A builder of sheet-metal bending cells needs a six-axis robot arm on its own pedestal. It takes flat blanks from a stack and lays them into a press brake, which an operator does by hand today.

1. Carry 20 kg at the tool flange, hand included, with a reach of 1,717 mm from the vertical turning axis to the wrist centre.
2. Lay blanks on the brake's table, 900 mm above the floor, at that full reach.
3. Serve stations all round: 180° each way. A half turn with full load at full reach may take 2 s. Running into the end of travel at full speed must not wreck the arm.
4. Return to a taught point within ±0.1 mm.
5. The tool face follows ISO 9409-1-40-4-M6. Supply a first suction hand for oiled steel blanks of up to 4 kg.
6. The control cabinet stands apart and gives 200 V three-phase, 2.8 kVA in all. Shop air is 6 bar from a shared line that dips briefly.
7. Work at 0 to 45 °C among oil and scale, and drip no grease on the blanks.
8. The pedestal, with all that hangs on it except loose leads, stays within 850 x 850 mm of floor. Total mass is under 500 kg, anchored to a concrete slab.
9. A fitter can change any motor without separating the arm's links.
10. We expect 400 a year. It is a middle-priced machine: cost matters, but stoppages matter more.
11. The maker has a general machine-building shop with welding, sheet work, machining, gear cutting, grinding and painting. Foundries, forges, moulders, extruders, heat treaters and drive suppliers are within reach.

The designer's answer:

**1. What the cell asks of the arm**

The payload weighs 20 x 9.81 = 196 N. Stretched out, it acts 1,567 mm from the shoulder axis J2, which is 307 N m. The links and valve box add about 700 N m by estimated masses, so J2 must hold about 1.0 kN m. About J3 the need is 158 N m for the payload and some 115 N m for forearm and wrist.

A half turn in 2 s sizes J1. The stretched, loaded arm has an estimated 150 kg m².

**2. A jointed arm rather than a gantry**

A gantry over the same circle would span 2 x 1.717 = 3.4 m, with its legs among the stations. A jointed arm needs only a pedestal.

The reach divides into 150 mm from J1 to J2, 760 mm of lower arm, and √(795² + 140²) = 807 mm from elbow to wrist.

The J2 axis stands 660 + 505 = 1,165 mm above the floor. With the hand hanging, the cups are 273 mm below the wrist centre. At a 900 mm table the wrist is therefore almost level with J2, where the reach is greatest. That sets the pedestal's height.

**3. Where the elbow motor goes**

A parallel linkage would keep the J3 drive at the shoulder. Its weight at the elbow costs J2 about 14.5 x 9.81 x 0.76 = 108 N m. But a parallelogram cannot pass through its dead points, and J3 turns 246°. The drive sits on the elbow axis.

**4. Six drives**

J1 to J3 use cycloidal reducers with angular-contact main bearings. The wrist uses strain wave units with crossed rollers, which are small and have little backlash. A strain wave train is taken to pass 65 % of the motor's torque.

- J1: 780 N m rated. The motor gives 6.4 x 156.7 = 1,003 and the reducer 980. At 780 N m the arm gains 5.2 rad/s², so a half turn at 170°/s takes about 1.6 s.
- J2: 1,225 N m rated, set by the reducer. The motor gives 9.8 x 161 = 1,578.
- J3: 410 N m rated. The motor gives 3.2 x 153 = 490 and the reducer 412.
- J4: 51 N m rated; the train gives 1.27 x 50 x 38/24 x 0.65 = 65.
- J5: 41 N m rated; the train gives 66.
- J6: 21 N m rated; the train gives 41.

The fastest motor, that of J4 at 355°/s, turns at about 4,680 rpm, under its 5,000.

**5. Leads through a joint that turns a full circle**

A motor on the J1 axis would block the middle. It stands 100 mm behind, and a 19:81 spur pair drives a hollow reducer. A fixed steel tube with a 44 mm bore carries the leads through the grease room. They twist over at least 765 mm: 180 / 0.765 = 235° a metre, against 360 for torsion cable. At J4 they twist over 570 mm, 351° a metre, which leaves hardly any reserve. The end stops that J4 still needs must ease this, to about 316° if they are centred.

**6. Stopping after 180° each way**

A fixed lug 20 mm wide against a fixed block of 25 mm, about 200 mm from the axis, would take 13° out of the circle. Instead the turret's lug pushes a slider, which moves 29 mm each way on a rod in the base before it meets a buffer.

The buffers are thin aluminium cups. They must stand the drive's own peak, about 12 kN, and then fold. By estimate they fold at 27 kN over 28 mm and take 756 J, where the crash brings 730 J with the drive cut. That is too close for estimates, and a drive that still pushes adds up to 12 x 28 = 336 J, so the cups must be sized anew with J1's gentler stop. Urethane pads stop J2 and J3.

**7. A wrist without a motor in it**

A 400 W motor is 114 mm long. Placed in line with J6, it would push the load that much farther from J5 and cost 0.114 x 196 = 22 N m of the 41. Both wrist motors lie across the forearm. One belt drives the J5 reducer directly, and the other that of J6 through a cross shaft and mitre gears. A reducer in one cheek of the fork and a ball bearing in the other carry the wrist.

**8. Iron low down, aluminium from the elbow on**

The base is grey iron. Turret and lower arm are ductile iron, since they take the J2 buffers' blow, estimated at 95 kN. In aluminium the same lower arm would bend more than twice as far. Elbow housing, forearm and wrist body are A356 in T6, as their weight loads every axis behind them.

**9. Pedestal, air and hand**

The column is a 300 mm square tube with a 10 mm wall. Its top plate is milled by itself and screwed on, so welding cannot warp the arm's seat. A 4 litre tank on the column bridges dips in the air line. The valves and ejectors ride over the elbow, near the hand.

Four flat cups of 60 mm pull 10,560 mm² x 0.08 MPa = 845 N. Cups of 30 mm would pull 211 N, about a quarter of what a 4 kg blank asks for in an emergency stop.

**Making, at 400 a year**

- Large hollow links: sand castings with cores. Die-casting tools would not pay, and welded boxes would need many parts. Outside faces have 1 to 1.5° of draft in most places, and joint faces 2 to 4 mm of machining stock.
- The forearm's two fork seats are bored in one set-up, because they share the J5 axis.
- Round wrist pieces, rods and tubes: turned, or sawn and ground.
- Covers, brackets and slides: laser-cut sheet, bent where needed. The forearm's covers and the elbow's rear cover are cast.
- Pedestal: cut plate and hollow section, welded.
- Bought: motors with brakes and encoders, reducers, bearings, mitre gears, belts, seals, urethane buffers, valves, plugs.

**Assembly and service**

1. Weld the pedestal, screw on the top plate and anchor it.
2. Press the cable tube into the base and fit the J1 stop. Join turret, J1 reducer and base, and lower them onto two dowels.
3. Fit the J1 motor and the J2 drive, then the lower arm.
4. Build the elbow with its J3 and J4 drives and bolt it on.
5. Build the wrist into the forearm with motors and belts, and join it to J4.
6. Lay the leads, fill the grease rooms, close the covers, and add valve box and hand.

For service, the J2 and J3 motors come out sideways with their input gears, once the arm is propped. The J4 belt comes off after two plugs behind the rear cover are parted. The other belts lie under the side covers.

**Check against the brief**

1. 20 kg: met in static torque if the load's centre lies within about 200 mm of the J5 axis and 107 mm of the J6 axis (21 / 196). The moments on the bearings of every axis but J4 are to be confirmed. Reach: met, 1,717 mm.
2. Table at 900 mm: met; the wrist is 8 mm above J2's level.
3. Turning range: met, ±180°. Half turn: about 1.6 s by calculation at full speed, which the supply may not allow (see 6); to be tested. Crash: missed for J1 to J3, whose stops overload the J4 bearing, and for J4 to J6, which have only the controller's limits and no stops. Those last three need buffered stops, which leave J4 and J6 just under a full turn; where they go and what blow they take has still to be worked out. The model below has neither these stops nor the gentler ones that J1 to J3 need, and both hold up its release. The crash is to be tested with them. A folded cup means lifting the turret. A J3 crash puts an estimated 1.4 kN m on the J4 bearing, which is rated for 580, so it must be inspected afterwards. With the arm stretched, a J1 crash puts an estimated 0.9 kN m on it and a J2 crash about 3 kN m. The last is five times its rating, and no bearing for that fits the elbow's nose. Gentler stops on J1 to J3 must keep it within its rating, with a somewhat stronger J4 bearing if they fall short. Their stroke and force have still to be worked out. A J2 crash brings 95 kN x 0.18 m = 17 kN m, which pulls two anchors with 19 kN each or more; the slab must be checked for it.
4. ±0.1 mm: to be tested.
5. Tool face: met, with four M6 on a 40 mm circle, spigot 50 h8, bore 25 H7 and dowel hole 6 H7. Hand: met by calculation except in a power failure, with the grip on oiled sheet to be tested. With a 4 kg blank and some 2 kg of hand, the stretched arm has about 150 - 14 x 1.717² = 109 kg m², and J1's rotor adds 16. An emergency stop on J1's brake then slows the blank by about 8 x 156.7 / 125 x 1.717 = 17.2 m/s². The controller holds J1 to 2 rad/s with such a blank, so a half turn takes 3.14 / 2 + 2 / 5.2 = 1.96 s. The turning adds 2² x 1.717 = 6.9 m/s² at right angles, which makes 18.5 in all. With a friction of 0.2 and a factor of 2 that asks for 2 x 4 x (9.81 + 18.5 / 0.2) = 818 N, and the cups pull 845 N. Drawn in to 0.75 m, the arm and J1's rotor have only some 40 kg m² by estimate, and the brake alone would slow the blank by 8 x 156.7 / 40 x 0.75 = 23.5 m/s². That asks for about 1,030 N, which leaves a factor of 1.6. In an emergency stop the controller therefore slows the arm under power first, with the blank kept within 19 m/s², and then drops the brakes. Only a power failure drops them at once, and then the factor of 2 is missed. Before release the cups need a quarter more area, or the amplifiers enough stored energy to slow the arm first. The cups cover 146 x 142 mm, so a smaller blank needs smaller cups. For long blanks they move out into the plate's slots, on longer tubes. The tool hose also limits J4 alone to -90/+200° and J6 alone to -225/+30°.
6. Supply: 200 V is met. The motors total 7.2 kW, so the controller caps the arm's whole draw at 2.8 kVA. At full speed J1 alone would give 780 x 2.97 = 2.3 kW before losses, while 2 rad/s, or 1.6 kW, gives a half turn in 1.96 s, too near the limit for an estimated inertia. The speed that the cap allows after losses has still to be worked out and the half turn timed under it, and the tank is to be tested.
7. Heat, cold and tightness: to be tested. The J1 to J3 motor seals rub at nearly 11 m/s and are therefore fluororubber.
8. Floor: met, about 700 x 740 mm. Mass: about 430 kg by estimate, to be weighed.
9. Motors: met by the layout; J1's lifts out upward, and those of J4 to J6 come off with their slides.
10. Stoppages: not shown; the lives of reducers, bearings, belts, seals and leads are yet to be worked out. Cost: not costed. Shorter cut edges on the large pieces would cut a hand if they stayed square, as the model shows them. They are broken with a file, at some bench time.

design.py (build123d, millimetres) builds the pieces and their assembly, and ends with product, the parts list, where each made piece names the folder of its shop programs. Its other words: bodies: what moves as one, the first standing still; joins: how the copies of a body hold; joints: a tree, each at 0 in the pose drawn; stops: copies that meet at the end of a range; couples: gears, screws, belts and cables; followers: pushed along until they touch; cables: drawn only; order: each copy with the way it comes from, and how far; show: about six seconds of the product at work; stands: false if it is held, hung or bolted down; mounted: what a wall, door or bench holds; pushed: stays until it is moved on; yearly: how many are made in a year; spec: the ratings, loads, sizes and flows of such a product; drives: what moves each axis; tools: tool points with their payload; tolerances: datums, sizes and fits that matter, by piece. Part 1 of 6:

FILE: design.py
"""Six-axis loading robot of a press brake cell: 20 kg payload, 1,717 mm reach, on its pedestal."""

import math
from dataclasses import dataclass
from functools import cache

from build123d import *


# ---------------------------------------------------------------- axes
PEDESTAL_H = 660
J2_X, J2_Z = 150, 505
LOWER_ARM = 760
J4_RISE = 140
FOREARM = 795
FLANGE_DROP = 105
LEAN, PITCH = 1, 5

# ---------------------------------------------------------------- shop sizes
DRAFT = 1.5
STOCK = 3  # machining stock on castings
LEAD_IN, RING_LEAD_IN = 0.5, 1  # the longer one where an O-ring goes in
SHEET_EDGE, EDGE, CAST_EDGE = 0.3, 0.5, 1  # chamfers on the edges that a hand meets; the largest where a cast skin strays
PLAY, PILOT_PLAY = 0.05, 0.03  # on the diameter of a spigot, and of one that sets gears or bearings in line
K5, G7 = 0.01, 0.02  # a bearing is pressed on a journal so much over its size, and slips into a seat so much over its size
MARK_DEPTH = 1  # V-grooves on the two links of an axis stand in line at its zero
THREAD_PITCH = {3: 0.5, 4: 0.7, 5: 0.8, 6: 1, 8: 1.25, 10: 1.5, 12: 1.75, 16: 2, 32: 1.5}
TAP_DRILL = {3: 2.5, 4: 3.3, 5: 4.2, 6: 5, 8: 6.8, 10: 8.5, 12: 10.2, 16: 14, 32: 30.5}
CLEARANCE = {3: 3.4, 4: 4.5, 5: 5.5, 6: 6.6, 8: 9, 10: 11, 12: 13.5, 16: 18}
CAP_HEAD = {3: (5.5, 2.5), 4: (7, 3), 5: (8.5, 4), 6: (10, 5), 8: (13, 6), 10: (16, 8), 12: (18, 10), 16: (24, 14)}  # ISO 4762: head, key

# ---------------------------------------------------------------- pedestal
PAD_W, PAD_L, PAD_T = 100, 160, 20
PAD_X, PAD_Y, ANCHOR_OUT = 200, 290, 45
FOOT_W, FOOT_L, FOOT_T = 520, 540, 20
PLUG_WELD_AT, PLUG_WELD_D = (165, 245), 22
FOOT_DRAIN_AT = (120, 120)
COLUMN_W, COLUMN_WALL, COLUMN_R = 300, 10, 20
TOP_W, TOP_CORNER, TOP_T, TOP_PLATE = 470, 75, 24, 25
COLUMN_Z = PAD_T + FOOT_T
COLUMN_CAP_W, COLUMN_CAP_T, TOP_SCREW_REACH, TOP_HOLE_D = 290, 20, 120, 120
COLUMN_H = PEDESTAL_H - TOP_T - COLUMN_CAP_T - COLUMN_Z
HAND_HOLE_AT, HAND_HOLE_W, HAND_HOLE_H, DOOR_LAP, DOOR_T = (-50, 430), 90, 170, 16, 3
TANK_D, TANK_H, TANK_X, TANK_Y, TANK_Z = 165, 232, -305, -32, 316
TANK_STRAPS, TANK_BOLT_Y, TANK_FOOT_T, TANK_SEAM_Z = (40, 165), 90, 4, 135
PORT_Z, PORT_D = 452, 40

# ---------------------------------------------------------------- base, from its mounting face
BASE_W, BASE_T, BASE_BOLTS = 375, 22, 335
FOOT_PIN_D, FOOT_PIN_Y, FOOT_PIN_PLAY = 12, 160, 0.03
DRUM_R, DRUM_H, DRUM_WALL = 181, 170, 10
POST_R, POST_H, POST_ROOM_R, POST_ROOM_H = 105, 95, 90, 66
DUCT_W, DUCT_H, DUCT_Z, RISER_D = 72, 64, 37, 58
BASE_CLAMP_X, J1_CLAMP_D = -215, 41
DRAIN_D, DRAIN_PCD, VENT_PCD = 7, 280, 96
BASE_CORNER, BOX_X, BOX_W, BOX_H, BOX_WALL = 22, -320, 200, 135, 10
PLATE_T, PLATE_SCREWS = 5, (88, 50)
PLUGS = {"Encoder": (-42, 62, 60), "Power": (42, BOX_H / 2, 93)}  # y, z and the hood's length; sizes 6B and 16B
AIR_INLET, EARTH_AT = (0, 100), (-252, 28)
STOP_X, STOP_Z, STOP_PAD_X, STOP_PAD_Z = -200, 141, -236, 158  # a slider on a rod lets J1 pass 180 degrees each way before it stops
STOP_ROOM_W, STOP_FLOOR_Z, STOP_PAD_W, STOP_FACE_Y = 52, 116, 224, 107  # the end walls of the room take the blow
STOP_ROD_D, STOP_STUB_D, STOP_STUB_L, STOP_PLAY = 22, 16, 12.5, 0.2  # the rod ends halfway through each wall, so that it bends without prying
STOP_T, STOP_NOSE_X, STOP_TOP_Z, STOP_TRAVEL = 25, (-196, -181), 176, 29
STOP_BUFFER_D, STOP_BUFFER_WALL, STOP_BUFFER_L, STOP_BUFFER_FOOT = 35, 1.5, 42, 3
HOOD_X0, HOOD_X1, HOOD_Y0, HOOD_Y1, HOOD_H, HOOD_T = -321, -265, -97, 43, 80, 1.5
BRACKET_T, HOOD_SCREWS = 2, [(-276, -70), (-276, 16)]
BOARD_AT, BOARD_W, BOARD_L, BOARD_LIFT = (-299, -63), 34, 56, 8
BOARD_HOLES, CELL_PLUGS, BACKUP_PLUG = [(-12.5, -23.5), (12.5, 23.5)], [(4, -8), (4, 8)], (-8, 12)
CELL_AT, CELL_D, CELL_L = (-298, 5), 16, 30
CELL_PAD_T, CELL_LIFT = 3, 2  # foam, as sold and as squeezed
CLIP_REACH = 27
WIRE_HOLE, WIRE_HOLE_D = (-281, -28), 8

# ---------------------------------------------------------------- turret, from the base's mounting face
RIM_R, RIM_Z, DECK_Z, DECK_T = 223, 162, 195, 14
PLINTH_R, PLINTH_Z, TUB_R, TUB_Z = 191, 222, 176, 268
J1_SEAT_Z, GEAR_CASE_R, GEAR_CASE_Z, J1_MOTOR_Z = 152, 100, 238, 259
GEAR_MODULE, PINION_TEETH, WHEEL_TEETH, BACKLASH = 2, 19, 81, 0.12
J1_MOTOR_X = -GEAR_MODULE * (PINION_TEETH + WHEEL_TEETH) / 2
WHEEL_Z, WHEEL_W, WHEEL_PILOT, WHEEL_PCD, J1_BEARING_Z = 182, 20, 62, 104, 213
PINION_Z, PINION_W, PINION_NECK, PINION_L = 182, 20, 17, 73
J1_TUBE_D, J1_TUBE_BORE, J1_TUBE_L, J1_TUBE_SEAT, J1_TUBE_COLLAR = 50, 44, 153, 20, (68, 14)
J1_TUBE_PRESS, J1_TUBE_PLAY, J1_COLLAR_GAP = 0.05, 0.2, 1  # H7/r6 in the base, and clear of the reducer's output
LUG_R, LUG_W = 182, 20  # it meets the slider of the J1 stop
J1_BUSH_LIP, J1_GUIDE_D, J1_GUIDE_Z = 5, 40, 360  # the harness turns freely in two bushes and a guide ring on the axis
TRUNK_D, TRUNK_UP, TRUNK_DOWN, TRUNK_ARCH_Z = 26, (-8, 8), (-30, -52), 450  # the leads of the upper arm arch over, and come down through a clamp
TOWER_R, TOWER_Y, TOWER_BACK, WALL_T = 138, -88, 12, 14
CHEEK_Y = -135
J2_SEAT_Y, GEAR_FLOOR_Y, MOTOR_SEAT_Y = -44, -4, 30
FEED_PAD_R, FEED_PAD_H, FEED_PAD_TURN, FEED_TAPER = 28, 18, 45, 8  # pads in the reducers' pockets feed the motors' bosses, and are milled down with the spigots
J1_BOSS_L, J1_BOSS_W, J1_BOSS_R, J2_BOSS_R, J2_BOSS_DRAFT = 112, 108, 16, 92, 8  # the motors' bosses, at their roots
GLAND_AT = (-17, 286)
J2_RANGE, J2_OVERRUN = (-110, 155), 0.5  # from upright; so much further a buffer meets the lower arm
J2_BUFFER_L, J2_BUFFER_W, J2_BUFFER_T, J2_BUFFER_PLATE, J2_BUFFER_Y, J2_BUFFER_SCREWS = 80, 42, 25, 4, -116, [(-20, 0), (20, 0)]
# Three M12 eyebolts to DIN 580 lift the robot, folded to J2 -50 and J3 +70 degrees, by slings that are padded where they pass the forearm; they come out once it stands
EYE_M, EYE_THREAD, TURRET_EYES = 12, 22, {"tower": (J2_X, -20, 646), "wall": (-120, -78, 360), "tub": (-60, 155, 271)}
LINK_EYE_M, LINK_EYE_THREAD = 8, 15  # one M8 eyebolt hoists the lower arm, and one the elbow housing
J1_PLUGS = [(-25, 66), (25, 66)]  # outlet and vent; the grease goes in under the reducer

# ---------------------------------------------------------------- lower arm, from J2
SHOULDER_R, HEAD_R = 125, 88
ARM_IN, ARM_OUT, HEAD_IN = -95, -185, -75
CHANNEL_Y, DISH_Y, DISH_Z, RIM_T = -140, -168, 670, 12
ARM_WALL, HEAD_FLANGE_Y = 8, -103
SHOULDER_BOSS_R, SHOULDER_BOSS_Y = 86, -146
ARM_COVER_W, ARM_COVER_Z0, ARM_COVER_Z1, ARM_COVER_SLANT, ARM_COVER_T, ARM_COVER_Y = 140, 140, 515, 10, 2, -186.5
ARM_COVER_SCREWS = [(x, z) for x in (-52, 52) for z in (172, 497)]
CONDUIT_D, SADDLE_Z, SADDLE_SPAN, SADDLE_Y = 34, (205, 455), 56, -143
CORE_WINDOWS, ARM_VENT_Z = (275, 385), 160
LAND_AT, LAND_SLANT, LAND_L = (77, 195), 8, 88  # a flat on each flank meets a buffer of J2
WAIST_AT, NECK_AT = (65, 450), (59, 590)  # places on the flanks, below and on the crank, where the chamfers of the back run out
HEAD_FLANK_AT, HEAD_FLANK_SLANT = (71, -101), -10  # from J3: where a buffer of J3 meets each flank
ARM_EYE_Y, ARM_EYE_Z = -90, LOWER_ARM + HEAD_R - 2

# ---------------------------------------------------------------- elbow, from J3
J3_SEAT_Y, J3_DRUM_R, J3_SKIRT_Y = -46, 98, 58
ELBOW_REAR, ELBOW_FRONT, ELBOW_WALL = -65, 200, 7
ELBOW_NEAR, ELBOW_LOW, ELBOW_TOP = -66, 84, 208
ELBOW_FAR = 124
NOSE_D = 144
LEDGE_X, LEDGE_Y, LEDGE_Z = (-10, 72), -70, 110
J3_RANGE, J3_OVERRUN = (-160, 86), 2  # from square with the lower arm; so much further a buffer meets it
J3_BUFFER_D, J3_BUFFER_T, J3_BUFFER_Y, J3_BUFFER_M, J3_BUFFER_STUD = 40, 22, -96, 8, 10
J3_LUG_APEX, J3_LUG_T, J3_LUG_Y, J3_LUG_ROOT_Y, J3_WEB_AT = 35, 24, -118, -53, (71, 93)  # a wedge that backs both buffers
J3_STAY = [(82, 12, 5), (110, 12, 8), (134, 100, 6), (60, 100, 5)]  # it leads the lug's load round the reducer's flange into the drum
J3_KNEE_X, J3_KNEE = (75, 100), [(-60, ELBOW_LOW, 0), (5, ELBOW_LOW, 0), (-60, 146, 0)]  # inside, it braces the lug's root against the floor
ELBOW_EYE = (36, 24, 214)
HATCH_AT, HATCH_W, HATCH_H, HATCH_LAP, HATCH_T = (27, 146), 54, 60, 12, 2  # over the plugs of the J4 motor
REAR_COVER_H, COVER_WALL, COVER_SEAT = 64, 4, 8
REAR_SCREWS = [(y, z) for y in (-38, 24) for z in (ELBOW_LOW + 8, ELBOW_TOP - 8)] + [(ELBOW_FAR - 7, J4_RISE)]
J4_MOTOR_Y, WIRE_WINDOW_Y = 71.6, -46  # a belt of 300 on 24 and 38 teeth
WRIST_SOCKET_D, WRIST_SOCKET_REACH, WRIST_SOCKET_Z = 22, 15, {"power": 19.5, "encoder": -19.5}
J4_SHAFT_D, J4_SHAFT_BORE, J4_SHAFT_X0, J4_SHAFT_X1, J4_PULLEY_X = 30, 24, -90, 180, -86
J4_TUBE_D, J4_TUBE_WALL, J4_TUBE_X0, J4_TUBE_JOURNAL, BUSH_LIP = 20, 1.5, -91, (19.9, 8), 2
GUARD_D, GUARD_WALL, GUARD_X0, GUARD_SEAT = 50, 1.5, -49, 8
HUB_SEAT, HUB_PILOT, HUB_PILOT_L = 14, 56, 3.5
INLET_AT, INLET_Y, INLET_W, INLET_L, INLET_H, INLET_TURN = (166, 159), -72, 60, 64, 84, 45
INLET_SCREWS = [(-23, 22), (-23, -22), (23, 22)]
INLET_BORE, INLET_SOCKET, INLET_SLANT, INLET_SEAT = 40, (-18.5, 68), 40, 41
INLET_THREAD, INLET_PLUG_X, INLET_PLUG_M, CONDUIT_NUT_L = 32, 13, 16, 22
TRAY_Z, TRAY_T, TRAY_X0, TRAY_X1, TRAY_W = 216, 3, -126, 241, 126
TRAY_SCREWS = [(x, y) for x in (-40, 90) for y in (-34, 34)]
TRAY_WIRE, TRAY_WIRE_D = (60, -8), 24
LID_X0, LID_X1, LID_Z0, LID_Z1, LID_BEVEL, LID_T = -132, 245, 227, 335, 30, 1.5
KNOB_AT, LID_SCREW_AT, HOSE_Z = (130, 264), (-112, 238), 270
VALVES_AT, EJECTORS_AT, TERMINALS_AT = (-85, 0), [(170, -30), (170, 30)], (5, 0)

# ---------------------------------------------------------------- forearm, along J4 from J3
NECK_X, NECK_R, NECK_BORE, NECK_FLANGE_D, NECK_FLANGE_T = 255, 53, 44, 116, 10
BODY_X0, BODY_R, BODY_Y, BODY_WALL = 440, 55, 62, 7
FORK_X, FORK_Y = 690, 43.5
PLUG_WINDOWS, PLUG_WINDOW_H = {-1: (404, 480), 1: (598, 670)}, 52  # a hand reaches the plugs of J6 from the near side, and those of J5 from the far side
FORE_CLAMP_X, FORE_CLAMP_D = 408, 14
SIDE_COVER_R, SIDE_COVER_H = 53, 28
SIDE_SCREW_Z, SIDE_SCREW_X, FORK_SCREW_Z = 48, (440, 535, 630, 725), 49
HOSE_GUIDE_D, HOSE_GUIDE_REACH, HOSE_GUIDE_SLOPE = 48, 62, 30  # the tool hose slides in a ring behind the forearm
J5_MOTOR_X, J6_MOTOR_X = FOREARM - 190, FOREARM - 290  # belts of 500 and 700 on 24 teeth
SLIDE_T, SLIDE_SLOTS, J4_SLIDE_SLOTS = 5, (44, 27), (18, 39)
SLIDE_L, SLIDE_W, TENSIONER_GAP = 106, 70, 6
BELT_PITCH, BELT_W, BELT_T, BELT_OUT = 5, 9, 1.8, 9.5  # HTD 5M; the belt's edge from the face that carries the slide
SMALL_TEETH, LARGE_TEETH, PULLEY_END = 24, 38, 21
GROOVE_DEPTH, GROOVE_R, GROOVE_TIP_R, GROOVE_TIP_SPAN = 2.16, 1.6, 0.48, 4.18  # the pulley groove of HTD 5M, with flanks flared 6 degrees

# ---------------------------------------------------------------- wrist, from its centre; hand, from the flange
WRIST_R, WRIST_Y, WRIST_LAND_Y, WRIST_NECK_D, WRIST_FACE = 49, 41, 42.5, 82, -50
WRIST_BORE, WRIST_FLOOR_Y, NOSE_PILOT = 50, -24, 40
J6_SEAT_Z, CAP_T = -70, 12
CARTRIDGE_PCD, CARTRIDGE_LIP, CARTRIDGE_END = 60, 56, 66
BEVEL_MODULE, BEVEL_TEETH, BEVEL_FACE, BEVEL_BACK, BEVEL_SCREW = 1.5, 20, 6.5, 31, 24
BEVEL_PHASE = 13  # the driven gear's turn that puts its teeth in mesh
SHIM_D, SHIM_T = 18, 0.5  # picked from 0.1 to 1 to set each mitre gear's mesh
SHAFT_D, SHAFT_COLLAR, SHAFT_FLAT, SHAFT_START = 12, 15, 0.5, 11
WRIST_PLUG_M, WRIST_PLUG_L, J4_PLUG_Z, J5_PLUG_AT = 6, 5, 10, (-27, 0)  # grease plugs of J4, J5 and J6; that of J5 lies between the belt's strands
NOSE_PLUG_Z, NOSE_PLUG_TURN, NOSE_WAY_R, GREASE_GUN_D = 56, -60, 18, 12
ISO_SPIGOT, ISO_BORE, ISO_PCD, ISO_PIN = 50, 25, 40, 6  # ISO 9409-1-40-4-M6
COUPLING_D, COUPLING_WAIST, COUPLING_H, COUPLING_PCD, COUPLING_PILOT = 66, 60, 38, 46, 26
MANIFOLD_D, MANIFOLD_H, PORT_PCD, MODULE_Y = 96, 38, 80, 44
HAND_PILOT, HAND_PIN_D, HAND_PIN_PCD = 20, 4, 50
HOSE_D, HOSE_END_X, HOSE_END_Z, HOSE_EYE, HOSE_BRACKET_T = 20, 68, 36, 25.5, 3  # the hose ends in a clamping gland on the manifold
HAND_L, HAND_W, HAND_T, STEM_X, STEM_Y, STEM_L, CUP_D = 210, 110, 6, 42, 40, 70, 62

# ---------------------------------------------------------------- bought units
BEARINGS = {"6001": (12, 28, 8, 17.1), "6704": (20, 27, 4, 22.3), "6806": (30, 42, 7, 33.8), "6814": (70, 90, 10, 76.4)}  # bore, outside, width, inner ring
MOTOR_SEAL, TUBE_SEAL, WRIST_SEAL, SEAL_DEPTH = (45, 62, 8), (J1_TUBE_D, 65, 8), (SHAFT_COLLAR, 24, 7), 13  # bore, outside, width
RING_GROOVE = {2: (1.5, 2.65), 3: (2.5, 4)}  # an O-ring's cord: depth and width of its groove
PORT_RING, PORT_CORD = 9, 2
P9 = 0.02  # the keyway of a shaft is so much under its key
DOWEL_L, DOWEL_PLAY = {3: 8, 4: 10, 6: 16, 8: 20, 12: 24}, 0.1  # half of a dowel is pressed in
CLINCH_NUT = {4: (5.4, 7.9), 5: (6.4, 8.7)}  # hole, body


@dataclass(frozen=True)
class Key:
    """A parallel key to DIN 6885 A; so much of its height is sunk in the shaft."""
    w: float
    h: float
    length: float
    sunk: float

    def top(self, shaft):
        return shaft / 2 + self.h - self.sunk


@dataclass(frozen=True)
class Motor:
    side: float
    length: float
    spigot: float
    pcd: float
    screw: int
    flange: float
    shaft: float
    reach: float
    key: Key
    key_z: float


@dataclass(frozen=True)
class Reducer:
    """z = 0 is the input side of the flange, and +z points to the output. Its dowel stands on the output's bolt circle, and grease passes through its port; an open one has a mouth at its back."""
    d: float
    flange: float
    spigot: float
    back: float
    body: float
    body_end: float
    out_d: float
    front: float
    pcd: float
    count: int
    screw: int
    out_pcd: float
    out_count: int
    out_screw: int
    hub: float
    bore: float
    cam_d: float
    cam_end: float
    dowel: int
    dowel_turn: float
    cord: int = 0
    port: tuple = ()
    pilot: float = 0
    mouth: float = 0


MOTOR_KEY, PULLEY_KEY, SHAFT_KEY, LOW_KEY = Key(8, 7, 25, 4), Key(5, 5, 12, 3), Key(4, 4, 12, 2.5), Key(5, 3, 12, 1.9)
# The motors have the standard flanges of their frame sizes, and the short shafts of robot versions.
J1_MOTOR = Motor(100, 225, 95, 115, 6, 10, 24, 35, MOTOR_KEY, 5)
J2_MOTOR = Motor(130, 237, 110, 145, 8, 12, 28, 35, MOTOR_KEY, 5)
J3_MOTOR = Motor(100, 155, 95, 115, 6, 10, 24, 35, MOTOR_KEY, 5)
WRIST_MOTOR = Motor(60, 114, 50, 70, 5, 6, 14, 21, PULLEY_KEY, 8)
J1_GEAR = Reducer(250, 22, 210, 20, 210, 54, 182, 61, 230, 12, 10, 140, 8, 12, 70, 56, 110, 20, 8, 0, cord=3, port=(0, -48))
J2_GEAR = Reducer(244, 22, 208, 34, 208, 49, 182, 56, 226, 12, 10, 130, 8, 12, 45, 0, 34, 10, 8, 0, cord=3, port=(32, 14), mouth=80)
J3_GEAR = Reducer(190, 16, 160, 38, 160, 27, 140, 34, 175, 12, 8, 110, 10, 10, 45, 0, 30, -4, 8, 90, cord=3, port=(0, 32), mouth=74)
J4_GEAR = Reducer(142, 38, 100, 14, 122, 50, 115, NECK_X - ELBOW_FRONT, 132, 12, 5, 98, 16, 6, 44, 36, 76, 24, 6, 0)
J5_GEAR = Reducer(90, 8, 60, 2, 70, 18, 62, 30, 80, 8, 4, 40, 8, 5, SHAFT_COLLAR, 12, 50, 14, 4, 0, pilot=24)
J6_GEAR = Reducer(79, 10, 48, 10, 58, 21, 50, 23, 71, 6, 4, 35, 8, 4, 16, 14, 36, 8, 3, 180, cord=2, mouth=37)

# ---------------------------------------------------------------- the links' frames
BASE = Pos(0, 0, PEDESTAL_H)
ARM = BASE * Pos(J2_X, 0, J2_Z) * Rot(0, LEAN, 0)
ELBOW = ARM * Pos(0, 0, LOWER_ARM) * Rot(0, PITCH - LEAN, 0)
FORE = ELBOW * Pos(0, 0, J4_RISE)
WRIST = FORE * Pos(FOREARM, 0, 0) * Rot(0, -PITCH, 0)
HAND = WRIST * Pos(0, 0, -FLANGE_DROP)


# ================================================================ sketches and features
# A "way" is the side that a feature is made from. Places on it are (x, y) for Z, (x, z) for Y and (y, z) for X.
def spot(way, level, u=0, v=0):
    return Vector({"X": (level, u, v), "Y": (u, level, v), "Z": (u, v, level)}[way[-1]])


def toward(way):
    return spot(way, -1 if way[0] == "-" else 1)


def facing(way, level, u=0, v=0, turn=0):
    """A place on a face: its z points out of the face, and its x along u."""
    return Plane(spot(way, level, u, v), spot(way, 0, 1, 0), toward(way)).location * Rot(0, 0, turn)


def ring(pcd, count, start=None, at=(0, 0)):
    """A bolt circle; it straddles the centre lines unless a start is given."""
    start = 180 / count if start is None else start
    return [(at[0] + pcd / 2 * math.cos(a), at[1] + pcd / 2 * math.sin(a)) for a in (math.radians(start + 360 * k / count) for k in range(count))]


def four(u, v, at=(0, 0)):
    return [(at[0] + a * u, at[1] + b * v) for a, b in ((1, 1), (-1, 1), (-1, -1), (1, -1))]


def pair(at, reach):
    return [(at[0], at[1] + side * reach) for side in (-1, 1)]


def around(at, width, height):
    return at[0] - width / 2, at[0] + width / 2, at[1] - height / 2, at[1] + height / 2


def moved(at, points):
    return [(at[0] + u, at[1] + v) for u, v in points]


def turned_about(at, angle, points):
    c, s = math.cos(math.radians(angle)), math.sin(math.radians(angle))
    return [(at[0] + u * c - v * s, at[1] + u * s + v * c, *rest) for u, v, *rest in points]


def corners(points):
    """The circles that round a counter-clockwise polygon of (u, v, radius); hollow corners get a negative radius."""
    circles = []
    for before, (u, v, r), after in zip(points[-1:] + points[:-1], points, points[1:] + points[:1]):
        a, b = (Vector(p[0] - u, p[1] - v).normalized() for p in (before, after))
        centre = Vector(u, v) + (a + b) * (r / max(a.cross(b).length, 1e-9))
        circles.append((centre.X, centre.Y, r if a.cross(b).Z < 0 else -r))
    return circles


def oblong(u0, u1, v0, v1, r):
    return [(u1 - r, v0 + r, r), (u1 - r, v1 - r, r), (u0 + r, v1 - r, r), (u0 + r, v0 + r, r)]


def tangents(way, level, circles):
    """Arcs and their tangents, one after the other, counter-clockwise round circles of (u, v, radius)."""
    on = lambda c, a: spot(way, level, c[0] + c[2] * math.cos(a), c[1] + c[2] * math.sin(a))
    pairs = list(zip(circles, circles[1:] + circles[:1]))
    normals = [math.atan2(b[1] - a[1], b[0] - a[0]) - math.acos((a[2] - b[2]) / math.dist(a[:2], b[:2])) for a, b in pairs]
    edges = []
    for (a, b), came, goes in zip(pairs, normals[-1:] + normals[:-1], normals):
        if abs(a[2]) > 1e-6:
            turn = (goes - came) % math.tau if a[2] > 0 else -((came - goes) % math.tau)
            edges.append(Edge.make_three_point_arc(on(a, came), on(a, came + turn / 2), on(a, goes)))
        edges.append(Edge.make_line(on(a, goes), on(b, goes)))
    return edges


def outline(way, level, circles, inset=0):
    """A sketch round circles of (u, v, radius)."""
    circles = [(u, v, r - inset) for u, v, r in circles]
    if len(circles) == 1:
        u, v, r = circles[0]
        return Face(Wire.make_circle(r, Plane(spot(way, level, u, v), spot(way, 0, 1, 1), spot(way, 1))))
    return Face(Wire(tangents(way, level, circles)))


def narrowed(circles, height, draft=DRAFT):
    """The outline of a cast body, so far up its draft."""
    return [(u, v, r - height * math.tan(math.radians(draft))) for u, v, r in circles]


def free_arc(circles, start, end):
    """The part of a round outline that stands free, counter-clockwise between two angles, with a tangent at each end on which the cutter runs out."""
    (u, v, r), = circles
    first, last = (turned_about((u, v), turn, [(r, run, 0)])[0] for turn, run in ((start, -16), (end, 16)))
    return [first, (u, v, r), last]


def prism(way, a, b, circles, inset=0):
    return Solid.extrude(outline(way, a, circles, inset), spot(way, b - a))


def rod(way, a, b, d, at=(0, 0)):
    return prism(way, a, b, [(*at, d / 2)])


def edges_at(shape, way, level):
    axis = "XYZ".index(way[-1])
    return [e for e in shape.edges() if all(abs(tuple(e.position_at(t))[axis] - level) < 1e-4 for t in (0, 0.3, 0.7))]


def drafted(way, a, b, circles, edge=0, inset=0, draft=DRAFT):
    """A cast body or pocket that narrows from level a to level b, where its edge is rounded."""
    lean = abs(b - a) * math.tan(math.radians(draft))
    solid = Solid.make_loft([outline(way, a, circles, inset).outer_wire(), outline(way, b, circles, inset + lean).outer_wire()], ruled=True)
    return solid.fillet(edge, edges_at(solid, way, b)) if edge else solid


def parted(way, a, b, circles, edge=0):
    """A cast body that narrows both ways from the parting at 0, to the levels a and b."""
    lean = math.tan(math.radians(DRAFT))
    solid = Solid.make_loft([outline(way, k, circles, abs(k) * lean).outer_wire() for k in (a, 0, b)], ruled=True)
    return solid.fillet(edge, edges_at(solid, way, a) + edges_at(solid, way, b)) if edge else solid


def chamfered(points):
    """A profile of (r, z) or (r, z, chamfer) as plain points."""
    out = []
    for before, p, after in zip(points[-1:] + points[:-1], points, points[1:] + points[:1]):
        out += [tuple(p[i] + (q[i] - p[i]) * p[2] / math.dist(p[:2], q[:2]) for i in (0, 1)) for q in (before, after)] if len(p) > 2 else [p]
    return out


def section(points):
    """Half the section of a round piece, to be revolved about z."""
    return Face(Wire.make_polygon([(r, 0, z) for r, z in chamfered(points)]))


def lathed(points):
    return Solid.revolve(section(points), 360, Axis.Z)


def hexagon(across, z0, z1):
    return prism("Z", z0, z1, [(u, v, 0) for u, v in ring(across / math.cos(math.pi / 6), 6)])


@dataclass
class Facing:
    """A milled face; over is the metal that stands on it."""
    way: str
    level: float
    area: tuple
    over: float = STOCK + 2
    cutter: float = 50

    def solids(self):
        return [prism(self.way, self.level, self.level + sum(toward(self.way)) * self.over, oblong(*self.area, self.cutter / 2))]


@dataclass
class Seat:
    """A round pocket. A fit is bored and has a lead-in; over is the metal that stands above its mouth."""
    way: str
    level: float
    at: tuple
    d: float
    depth: float
    fit: bool = False
    over: float = 0
    lead: float = LEAD_IN

    def solids(self):
        r = self.d / 2
        mouth = [(r, -self.lead), (r + self.lead, 0), (r + self.lead, 0.01), (0, 0.01)] if self.fit else [(r, self.over), (0, self.over)]
        return [facing(self.way, self.level, *self.at) * lathed([(0, -self.depth), (r, -self.depth), *mouth])]


@dataclass
class Holes:
    """kind: "drill", "flat" (a counterbore or spot face), "ream" or "tap" (d is the thread, depth its length)."""
    kind: str
    way: str
    level: float
    points: list
    d: float
    depth: float
    over: float = 0
    through: float = 0

    @property
    def drill(self):
        return TAP_DRILL[self.d] if self.kind == "tap" else round(self.d, 1) - 0.2 if self.kind == "ream" else self.d

    @property
    def drilled(self):
        return self.through or self.depth + (3 * THREAD_PITCH[self.d] if self.kind == "tap" else 2 if self.kind == "ream" else 0)

    @property
    def tip(self):
        """Drills over 25 have a flat bottom."""
        return 0 if self.kind == "flat" or self.drill > 25 else self.drill / 2 / math.tan(math.radians(59))

    def solids(self):
        r, core = self.d / 2, self.drill / 2
        step = [(core, -self.drilled), (core, -self.depth)] if core < r else []
        hole = lathed([(0, -self.drilled - self.tip), *step, (r, -self.depth), (r, self.over), (0, self.over)])
        return [facing(self.way, self.level, *p) * hole for p in self.points]

    def places(self, lift=0):
        return [facing(self.way, self.level, *p) * Pos(0, 0, lift) for p in self.points]


@dataclass
class Slanted:
    """Holes that stand square to a slanted face; they are given in its frame."""
    frame: Location
    holes: Holes

    def solids(self):
        return [self.frame * solid for solid in self.holes.solids()]

    def places(self, lift=0):
        return [self.frame * place for place in self.holes.places(lift)]


@dataclass
class Grooves:
    """Straight cuts of an end mill, each from one point to another."""
    way: str
    level: float
    runs: list
    width: float
    depth: float

    def solids(self):
        return [prism(self.way, self.level, self.level - sum(toward(self.way)) * self.depth, [(*p, self.width / 2) for p in run]) for run in self.runs]


@dataclass
class Window:
    """An opening with round corners, milled through a wall."""
    way: str
    level: float
    area: tuple
    r: float
    depth: float

    def solids(self):
        return [prism(self.way, self.level, self.level - sum(toward(self.way)) * self.depth, oblong(*self.area, self.r))]


@dataclass
class Slot:
    """A slot with round ends about a and b, whose sides are finished to size."""
    way: str
    level: float
    a: tuple
    b: tuple
    width: float
    depth: float

    def solids(self):
        return Grooves(self.way, self.level, [(self.a, self.b)], self.width, self.depth).solids()


@dataclass
class Mark:
    """A V-groove from a to b that marks the zero of an axis."""
    way: str
    level: float
    a: tuple
    b: tuple

    def solids(self):
        a, b, out = spot(self.way, self.level, *self.a), spot(self.way, self.level, *self.b), toward(self.way)
        across = out.cross((b - a).normalized()) * 2 * MARK_DEPTH
        vee = Solid.extrude(Face(Wire.make_polygon([a - out * MARK_DEPTH, a + out * MARK_DEPTH + across, a + out * MARK_DEPTH - across])), b - a)
        end = lathed([(0, -MARK_DEPTH), (1.96 * MARK_DEPTH, MARK_DEPTH), (0, MARK_DEPTH)])
        return [vee, *(facing(self.way, self.level, *p) * end for p in (self.a, self.b))]


@dataclass
class EdgeBreak:
    """A chamfer along the outline of a face; a single hollow circle is the mouth of a pocket. An open one runs from its first point to its last."""
    way: str
    level: float
    circles: list
    size: float = CAST_EDGE
    closed: bool = True

    @property
    def path(self):
        edges = tangents(self.way, self.level, self.circles)
        return edges if self.closed else edges[:-1]

    def solids(self):
        vee = [(1, -self.size - 1), (self.size + 2.2, 0.2), (-self.size - 0.2, 0.2)]  # out from the edge, and up from the face
        if len(self.circles) == 1:
            u, v, r = self.circles[0]
            return [facing(self.way, self.level, u, v) * lathed([(abs(r + out), up) for out, up in vee])]
        path = self.path
        outward = (path[0] % 0).cross(spot(self.way, 0, 1, 0).cross(spot(self.way, 0, 0, 1)))
        return [Solid.sweep(Face(Wire.make_polygon([path[0] @ 0 + outward * out + toward(self.way) * up for out, up in vee])), Wire(path))]


@dataclass
class Mouths:
    """A chamfer at the mouth of each of a set of holes."""
    way: str
    level: float
    points: list
    d: float
    size: float = CAST_EDGE

    def solids(self):
        cone = lathed([(0, -self.size - 1), (self.d / 2 - 1, -self.size - 1), (self.d / 2 + self.size + 0.2, 0.2), (0, 0.2)])
        return [facing(self.way, self.level, *p) * cone for p in self.points]


@dataclass
class BeltTeeth:
    """The grooves of a toothed pulley of radius r."""
    way: str
    level: float
    count: int
    r: float
    depth: float

    @property
    def groove(self):
        """The circles of the groove along +x: tip, root and tip."""
        tip = math.sqrt((self.r - GROOVE_TIP_R) ** 2 - (GROOVE_TIP_SPAN / 2) ** 2)
        return [(tip, -GROOVE_TIP_SPAN / 2, GROOVE_TIP_R), (self.r - GROOVE_DEPTH + GROOVE_R, 0, -GROOVE_R), (tip, GROOVE_TIP_SPAN / 2, GROOVE_TIP_R)]

    def solids(self):
        circles = [c for k in range(self.count) for c in turned_about((0, 0), 360 * (k + 0.5) / self.count, self.groove)]
        return [rod("Z", self.level - self.depth, self.level, 2 * self.r + 2) - prism("Z", self.level - self.depth, self.level, circles)]


@dataclass
class RingGroove:
    """The groove of an O-ring, turned at z in a spigot of d."""
    d: float
    z: float
    cord: float
    way = ""

    @property
    def root(self):
        return self.d - 2 * RING_GROOVE[self.cord][0]

    @property
    def ends(self):
        return self.z - RING_GROOVE[self.cord][1] / 2, self.z + RING_GROOVE[self.cord][1] / 2

    def solids(self):
        return [rod("Z", *self.ends, self.d + 1) - rod("Z", *self.ends, self.root)]


def keyseat(key, shaft, z):
    """The seat of a key that begins at z, on the +x side of a shaft."""
    return Slot("+X", shaft / 2, (0, z + key.w / 2), (0, z + key.length - key.w / 2), key.w - P9, key.sunk)


def keyway(key, shaft, z0, z1):
    return prism("Z", z0, z1, box(0, key.top(shaft) + 0.3, -key.w / 2, key.w / 2))


def dowel_hole(way, level, points, d, play=DOWEL_PLAY):
    """It takes half of a dowel: loosely, or pressed if it has no play."""
    return Holes("ream", way, level, points, d + play, DOWEL_L[d] / 2 + (2 if play else 0))


def port_seat(way, level, at):
    """An O-ring seals the grease port between a link and its reducer."""
    return Holes("flat", way, level, [at], PORT_RING + 2 * PORT_CORD, RING_GROOVE[PORT_CORD][0])


def anvil(pivot, turn, side, at, slant, y, thick):
    """The seat of a buffer, with z toward the lower arm: turned so about the pivot, the arm lays its flank on that side flat on the buffer."""
    return Pos(pivot[0], 0, pivot[1]) * Rot(0, turn, 0) * Pos(side * at[0], y, at[1]) * Rot(0, 180 + side * (90 - slant), 0) * Pos(0, 0, -thick)


def seen_along_y(frame, points):
    """Points (x, z) of a frame that is turned about y, as (x, z) of the piece."""
    return [(at.X, at.Z, *rest) for u, w, *rest in points for at in [(frame * Pos(u, 0, w)).position]]


def flank_cut(way, level, depth, frame, reach):
    """The side of an end mill of 18 cuts the face z = 0 of the frame, so far each way."""
    return Grooves(way, level, [seen_along_y(frame, [(-reach, 9), (reach, 9)])], 18, depth)


def eye_thread(x, y, z, m=EYE_M, length=EYE_THREAD):
    return Holes("tap", "+Z", z, [(x, y)], m, length)


def machine(features):
    """Cuts the features, one after the other, from the piece that is being built."""
    for feature in features.values():
        add(feature.solids(), mode=Mode.SUBTRACT)


@dataclass
class Flap:
    """A flange that is bent from the line a to b and lies to its left; its sketch has u from a, and v from the end of the bend."""
    a: tuple
    b: tuple
    angle: float
    sketch: Face
    flaps: tuple = ()

    @property
    def hinge(self):
        return Pos(*self.a) * Rot(0, 0, math.degrees(math.atan2(self.b[1] - self.a[1], self.b[0] - self.a[0])))


@dataclass
class Blank:
    """Sheet metal of thickness t, lying on z = 0; all bends have an inner radius of t."""
    t: float
    sketch: Face
    flaps: tuple = ()

    def solids(self, sketch=None, flaps=None, place=Location()):
        out = [place * Solid.extrude(sketch or self.sketch, (0, 0, self.t))]
        for flap in self.flaps if flaps is None else flaps:
            length, height = math.dist(flap.a, flap.b), 2 * self.t if flap.angle > 0 else -self.t
            edge = Face(Wire.make_polygon([(0, 0, 0), (length, 0, 0), (length, 0, self.t), (0, 0, self.t)]))
            out.append(place * flap.hinge * Solid.revolve(edge, abs(flap.angle), Axis((0, 0, height), (math.copysign(1, flap.angle), 0, 0))))
            out += self.solids(flap.sketch, flap.flaps, place * flap.hinge * Pos(0, 0, height) * Rot(flap.angle, 0, 0) * Pos(0, 0, -height))
        return out


def plate(circles, *openings):
    """A flat sketch with openings; each is a list of circles as for outline()."""
    return Face(outline("Z", 0, circles).outer_wire(), [outline("Z", 0, o).outer_wire() for o in openings])


def bores(points, d):
    return [[(u, v, d / 2)] for u, v in points]


def tab(length, height, r=3):
    return corners([(0, 0, 0), (length, 0, 0), (length, height, r), (0, height, r)])


def box(u0, u1, v0, v1):
    return oblong(u0, u1, v0, v1, 0)


# ================================================================ pedestal: welded steel
def pad_blank():
    return Blank(PAD_T, plate(oblong(-PAD_W / 2, PAD_W / 2, -PAD_L / 2, PAD_L / 2, 6), *bores([(0, ANCHOR_OUT)], CLEARANCE[16])))


def make_floor_pad():
    with BuildPart() as part:
        extrude(pad_blank().sketch, PAD_T, (0, 0, 1))
    return part.part


FOOT = oblong(-FOOT_W / 2, FOOT_W / 2, -FOOT_L / 2, FOOT_L / 2, 10)
FOOT_HOLES = {"drains of the column": Holes("drill", "+Z", FOOT_T, four(*FOOT_DRAIN_AT), DRAIN_D, FOOT_T + 1)}  # they also hold the plate on the mill
FOOT_EDGES = {"upper edge": EdgeBreak("+Z", FOOT_T, FOOT, EDGE), "lower edge": EdgeBreak("-Z", 0, FOOT, EDGE)}
WELD_MOUTHS = {"mouths of the plug welds": Mouths("+Z", FOOT_T, four(*PLUG_WELD_AT), PLUG_WELD_D, EDGE)}


def foot_blank():
    return Blank(FOOT_T, plate(FOOT, [(0, 0, 110)], *bores(four(*PLUG_WELD_AT), PLUG_WELD_D)))  # vent


def make_foot_plate():
    with BuildPart() as part:
        extrude(foot_blank().sketch, FOOT_T, (0, 0, 1))
        machine(FOOT_HOLES | FOOT_EDGES | WELD_MOUTHS)
    return part.part


TANK_BOLTS = [(TANK_Y + side * TANK_BOLT_Y, TANK_Z + z - COLUMN_Z) for z in TANK_STRAPS for side in (-1, 1)]
DOOR_SCREWS = four((HAND_HOLE_W + DOOR_LAP) / 2, HAND_HOLE_H / 2 + 4)
COLUMN = {
    "hand hole": Window("+X", COLUMN_W / 2, around(HAND_HOLE_AT, HAND_HOLE_W, HAND_HOLE_H), 20, COLUMN_WALL + 1),
    "door threads": Holes("tap", "+X", COLUMN_W / 2, moved(HAND_HOLE_AT, DOOR_SCREWS), 5, COLUMN_WALL + 2),
    "cable port": Seat("-Y", -COLUMN_W / 2, (-15, PORT_Z), PORT_D, COLUMN_WALL + 1),
    "tank threads": Holes("tap", "-X", -COLUMN_W / 2, TANK_BOLTS, 8, COLUMN_WALL + 3),
}


def make_column():
    with BuildPart() as part:
        with BuildSketch():
            RectangleRounded(COLUMN_W, COLUMN_W, COLUMN_R)
            RectangleRounded(COLUMN_W - 2 * COLUMN_WALL, COLUMN_W - 2 * COLUMN_WALL, COLUMN_R - COLUMN_WALL, mode=Mode.SUBTRACT)
        extrude(amount=COLUMN_H)
        machine(COLUMN)
    return part.part


def door_blank():
    return Blank(DOOR_T, plate(oblong(*around((0, 0), HAND_HOLE_W + 2 * DOOR_LAP, HAND_HOLE_H + 2 * DOOR_LAP), 8), *bores(DOOR_SCREWS, CLEARANCE[5])))


def make_column_door():
    return folded(door_blank())


# The top plate is machined by itself, and screwed to the cap that is welded on the column
TOP_SCREWS = four(TOP_SCREW_REACH, TOP_SCREW_REACH) + ring(2 * TOP_SCREW_REACH, 4, 0)
COLUMN_CAP_CUTS = {"top plate threads": Holes("tap", "+Z", COLUMN_CAP_T, TOP_SCREWS, 12, COLUMN_CAP_T + 4)}


def column_cap_blank():
    return Blank(COLUMN_CAP_T, plate(oblong(*around((0, 0), COLUMN_CAP_W, COLUMN_CAP_W), COLUMN_R - 5), [(0, 0, TOP_HOLE_D / 2)]))


def make_column_cap():
    return folded(column_cap_blank(), COLUMN_CAP_CUTS)


FOOT_BOLTS, FOOT_PINS, TOP_SCREW_Z = four(BASE_BOLTS / 2, BASE_BOLTS / 2), [(0, -FOOT_PIN_Y), (0, FOOT_PIN_Y)], TOP_T - 13
TOP_OUTLINE = corners([p for k in range(4) for p in turned_about((0, 0), 90 * k, [(TOP_W / 2, side * (TOP_W / 2 - TOP_CORNER), 10) for side in (-1, 1)])])
TOP_CUTS = {
    "mounting face": Facing("+Z", TOP_T, (-250, 250, -250, 250), TOP_PLATE - TOP_T),
    "counterbores": Holes("flat", "+Z", TOP_T, TOP_SCREWS, 20, TOP_T - TOP_SCREW_Z),
    "dowel holes": dowel_hole("+Z", TOP_T, FOOT_PINS, FOOT_PIN_D, 0),
    "upper edge": EdgeBreak("+Z", TOP_T, TOP_OUTLINE, EDGE),
    "lower edge": EdgeBreak("-Z", 0, TOP_OUTLINE, EDGE),
}
TOP_HOLES = {
    "screw holes": Holes("drill", "+Z", TOP_SCREW_Z, TOP_SCREWS, CLEARANCE[12], TOP_SCREW_Z + 1),
    "foot bolt threads": Holes("tap", "+Z", TOP_T, FOOT_BOLTS, 16, TOP_T + 5),
}


def top_blank():
    return Blank(TOP_PLATE, plate(TOP_OUTLINE, [(0, 0, TOP_HOLE_D / 2)]))  # the way to the J1 grease plug


def make_top_plate():
    with BuildPart() as part:
        extrude(top_blank().sketch, TOP_PLATE, (0, 0, 1))
        machine(TOP_CUTS | TOP_HOLES)
    return part.part


# ================================================================ base: grey iron, sand cast
def output_dowel(gear, at=(0, 0)):
    return ring(gear.out_pcd, 1, gear.dowel_turn, at)


def case_bolts(gear, at=(0, 0)):
    return ring(gear.pcd, gear.count, 0 if gear.count == 6 else None, at)


def output_bolts(gear, at=(0, 0)):
    return ring(gear.out_pcd, gear.out_count, 0 if gear.out_count == 10 else None, at)


J1_OUTPUT_Z, J1_PORT = J1_SEAT_Z - J1_GEAR.front, (J1_GEAR.port[0], -J1_GEAR.port[1])
STOP_END_Y, STOP_AT = STOP_T / 2 + STOP_TRAVEL + STOP_BUFFER_L, (STOP_X, STOP_Z)
STOP_ROOM = around((STOP_X, 0), STOP_ROOM_W, 2 * STOP_END_Y)
BOARD_POSTS = moved(BOARD_AT, BOARD_HOLES)
CLIP_SCREWS = [(CELL_AT[0], CELL_AT[1] + side * CLIP_REACH) for side in (-1, 1)]
BASE_HOLES = {  # they also hold the casting on the mill
    "drains of the drum": Holes("drill", "+Z", BASE_T, ring(DRAIN_PCD, 8), DRAIN_D, BASE_T + STOCK + 1),
    "vents of the post": Holes("drill", "+Z", POST_H + STOCK, ring(VENT_PCD, 8), DRAIN_D, POST_H + STOCK - POST_ROOM_H + 1),
}
BASE_EDGE = [(BASE_W / 2, BASE_W / 2, BASE_CORNER), (-BASE_W / 2, BASE_W / 2, BASE_CORNER), (-BASE_W / 2, STOP_PAD_W / 2, 6),
             (STOP_PAD_X - STOCK, STOP_PAD_W / 2, 7), (STOP_PAD_X - STOCK, BOX_W / 2, 4), (BOX_X, BOX_W / 2, 2)]  # one half

BASE_CUTS = {
    "mounting face": Facing("-Z", 0, (BOX_X - 20, BASE_W / 2 + 15, -BASE_W / 2 - 15, BASE_W / 2 + 15)),
    "edge of the foot": EdgeBreak("-Z", 0, corners(BASE_EDGE + [(x, -y, r) for x, y, r in BASE_EDGE[::-1]])),
    "foot bolt holes": Holes("drill", "-Z", 0, FOOT_BOLTS, CLEARANCE[16], BASE_T + 2),
    "dowel hole": dowel_hole("-Z", 0, FOOT_PINS[:1], FOOT_PIN_D, FOOT_PIN_PLAY),
    "dowel slot": Slot("-Z", 0, (0, FOOT_PIN_Y - 2), (0, FOOT_PIN_Y + 2), FOOT_PIN_D + FOOT_PIN_PLAY, DOWEL_L[FOOT_PIN_D] / 2 + 2),
    "J1 plug face": Holes("flat", "-Z", POST_ROOM_H, [J1_PORT], 18, 2, over=2),
    "J1 plug thread": Holes("tap", "-Z", POST_ROOM_H + 2, [J1_PORT], 10, 12, through=POST_H + STOCK - POST_ROOM_H),
    "J1 screw faces": Holes("flat", "-Z", POST_ROOM_H, output_bolts(J1_GEAR), 22, 2, over=2),
    "J1 screw holes": Holes("drill", "-Z", POST_ROOM_H + 2, output_bolts(J1_GEAR), CLEARANCE[12], POST_H - POST_ROOM_H + 2),
    "post top": Seat("+Z", POST_H + STOCK, (0, 0), 2 * POST_R + 6, STOCK, over=1),
    "J1 output seat": Seat("+Z", POST_H, (0, 0), J1_GEAR.out_d, POST_H - J1_OUTPUT_Z, fit=True),
    "cable tube seat": Seat("+Z", J1_OUTPUT_Z, (0, 0), *J1_TUBE_COLLAR, fit=True),
    "J1 dowel hole": dowel_hole("+Z", J1_OUTPUT_Z, output_dowel(J1_GEAR), J1_GEAR.dowel, 0),
    "J1 port seat": port_seat("+Z", J1_OUTPUT_Z, J1_PORT),
    "stop room": Window("+Z", DRUM_H, STOP_ROOM, 10, DRUM_H - STOP_FLOOR_Z),
    "J1 zero mark": Mark("+Z", STOP_PAD_Z, (STOP_PAD_X - 2, 0), (STOP_ROOM[0] + 2, 0)),
    "foot bolt faces": Holes("flat", "+Z", BASE_T, FOOT_BOLTS, 32, 1, over=1),
    "battery shelf": Facing("+Z", BOX_H, (BOX_X - 20, HOOD_X1 + 20, -BOX_W / 2 - 20, HOOD_Y1 + 25)),
    "board post threads": Holes("tap", "+Z", BOX_H, BOARD_POSTS, 3, 7),
    "clip threads": Holes("tap", "+Z", BOX_H, CLIP_SCREWS, 4, 9),
    "battery wire hole": Holes("drill", "+Z", BOX_H, [WIRE_HOLE], WIRE_HOLE_D, BOX_WALL + 4),
    "connector face": Facing("-X", BOX_X, (-BOX_W / 2 - 15, BOX_W / 2 + 15, -15, BOX_H + 15), STOCK + 3),
    "connector plate threads": Holes("tap", "-X", BOX_X, four(*PLATE_SCREWS, (0, BOX_H / 2)), 5, 10),
    "earth face": Holes("flat", "-Y", -BOX_W / 2, [EARTH_AT], 18, 2.5, over=1),
    "earth thread": Holes("tap", "-Y", -BOX_W / 2 + 2.5, [EARTH_AT], 6, 12),
    "stop rod hole": Holes("ream", "-Y", -STOP_PAD_W / 2, [STOP_AT], STOP_ROD_D + STOP_PLAY, STOP_PAD_W / 2 - STOP_END_Y + 1),
    "stop screw face": Holes("flat", "+Y", STOP_PAD_W / 2, [STOP_AT], 36, STOP_PAD_W / 2 - STOP_FACE_Y),
    "stop stub hole": Holes("ream", "+Y", STOP_FACE_Y, [STOP_AT], STOP_STUB_D + STOP_PLAY, STOP_FACE_Y - STOP_END_Y + 1),
    "clamp screw face": Holes("flat", "+Y", STOP_PAD_W / 2, [(BASE_CLAMP_X, DUCT_Z)], 14, 4, over=1),
    "clamp screw hole": Holes("drill", "+Y", STOP_PAD_W / 2 - 4, [(BASE_CLAMP_X, DUCT_Z)], CLEARANCE[6], (STOP_PAD_W - BOX_W) / 2 + BOX_WALL),
}


@cache
def base_body():
    with BuildPart() as part:
        add(drafted("Z", -STOCK, BASE_T, oblong(-BASE_W / 2, BASE_W / 2, -BASE_W / 2, BASE_W / 2, BASE_CORNER), edge=3))
        add(drafted("Z", BASE_T - 2, DRUM_H, [(0, 0, DRUM_R)], edge=3, draft=1.1))
        fillet([e for e in edges_at(part.part, "Z", BASE_T) if abs(e.length - math.tau * DRUM_R) < 5], 2.5)
        add(drafted("Z", -STOCK, BOX_H, oblong(BOX_X - STOCK - 1, -120, -BOX_W / 2, BOX_W / 2, 7), edge=3, draft=1.1))
        add(drafted("Z", BOX_H - 4, BOX_H + 2, oblong(BOX_X + 1, HOOD_X1 + 2, HOOD_Y0 + 1, HOOD_Y1, 5)))  # battery shelf
        add(drafted("Z", -STOCK, STOP_PAD_Z, oblong(STOP_PAD_X - STOCK, -120, -STOP_PAD_W / 2, STOP_PAD_W / 2, 7), edge=2, draft=1.1))  # pad of the J1 stop
        add(drafted("Z", DRUM_H + 1, STOP_FLOOR_Z + STOCK, oblong(*STOP_ROOM, 10), edge=3, inset=2), mode=Mode.SUBTRACT)
        add(drafted("Z", DRUM_H + 1, BASE_T, [(0, 0, DRUM_R - DRUM_WALL - 2)], edge=8, draft=1.1), mode=Mode.SUBTRACT)
        add(drafted("Z", BASE_T - 2, POST_H + STOCK, [(0, 0, POST_R)], edge=3))  # post of the J1 reducer
        add(drafted("Z", BASE_T - 2, DUCT_H + BOX_WALL, oblong(-DRUM_R + 4, -POST_ROOM_R + 10, -DUCT_W / 2 - 11, DUCT_W / 2 + 11, 12), edge=8))
    return part.part


@cache
def base_room():
    """The harness comes from the connector box through a duct and rises in the post."""
    with BuildPart() as part:
        add(drafted("Z", -STOCK - 20, POST_ROOM_H, [(0, 0, POST_ROOM_R)], edge=5))
        add(rod("Z", POST_ROOM_H - 5, POST_H + STOCK + 15, RISER_D))
        add(prism("X", -DRUM_R - 20, -60, oblong(-DUCT_W / 2, DUCT_W / 2, BOX_WALL + 2, DUCT_H - 2, 8)))
        add(prism("X", BOX_X + 16, -DRUM_R - 2, oblong(-BOX_W / 2 + 12, BOX_W / 2 - 12, BOX_WALL, BOX_H - BOX_WALL - 1, 10)))
        add(prism("Y", -BOX_W, BOX_W, oblong(STOP_PAD_X, 0, STOP_FLOOR_Z - BOX_WALL, DRUM_H, 10)), mode=Mode.SUBTRACT)  # floor of the J1 stop
        add(prism("X", BOX_X - 25, BOX_X + 20, oblong(-78, 78, 20, BOX_H - 20, 10)))
    return part.part


def make_base():
    with BuildPart() as part:
        add(base_body())
        add(base_room(), mode=Mode.SUBTRACT)
        machine(BASE_HOLES | BASE_CUTS)
    return part.part


# The J1 stop. With 20 kg at full reach and 170 degrees a second the arm brings 660 J, and its rotor 70 more. The turret's lug pushes the slider along its rod against a buffer.
# That is an aluminium cup: it stands the drive's peak of 12 kN, and in a crash it folds at 27 kN over 28 mm, which takes 760 J; then it is renewed.
# With the rod's friction the lug bears 35 kN: 260 MPa in the slider's nose, 200 in the lug, and 730 in the rod, which keeps the slider from tipping
STOP_SLIDER_CUTS = {"bore": Holes("ream", "+Z", STOP_T, [(0, 0)], STOP_ROD_D + STOP_PLAY, STOP_T + 1)}


def stop_slider_blank():
    """The floor of its room keeps it upright."""
    half, foot, shoulder, top, (rear, front) = STOP_ROOM_W / 2 - 1, STOP_FLOOR_Z + 1 - STOP_Z, STOP_PAD_Z - STOP_Z, STOP_TOP_Z - STOP_Z, (x - STOP_X for x in STOP_NOSE_X)
    return Blank(STOP_T, plate(corners([(-half, foot, 2), (half, foot, 2), (half, shoulder, 2), (front, shoulder, 3), (front, top, 2), (rear, top, 3), (rear, shoulder, 3), (-half, shoulder, 8)])))


def make_stop_slider():
    return folded(stop_slider_blank(), STOP_SLIDER_CUTS)


STOP_ROD_L = 2 * STOP_END_Y + STOP_STUB_L
STOP_ROD = [(0, -STOP_STUB_L), (STOP_STUB_D / 2, -STOP_STUB_L, 1), (STOP_STUB_D / 2, 0), (STOP_ROD_D / 2, 0, 1), (STOP_ROD_D / 2, STOP_ROD_L, 0.5), (0, STOP_ROD_L)]
STOP_ROD_CUTS = {"end thread": Holes("tap", "-Z", -STOP_STUB_L, [(0, 0)], 10, 20)}  # a screw draws the shoulder against its wall, so that the slider can't drag the rod along
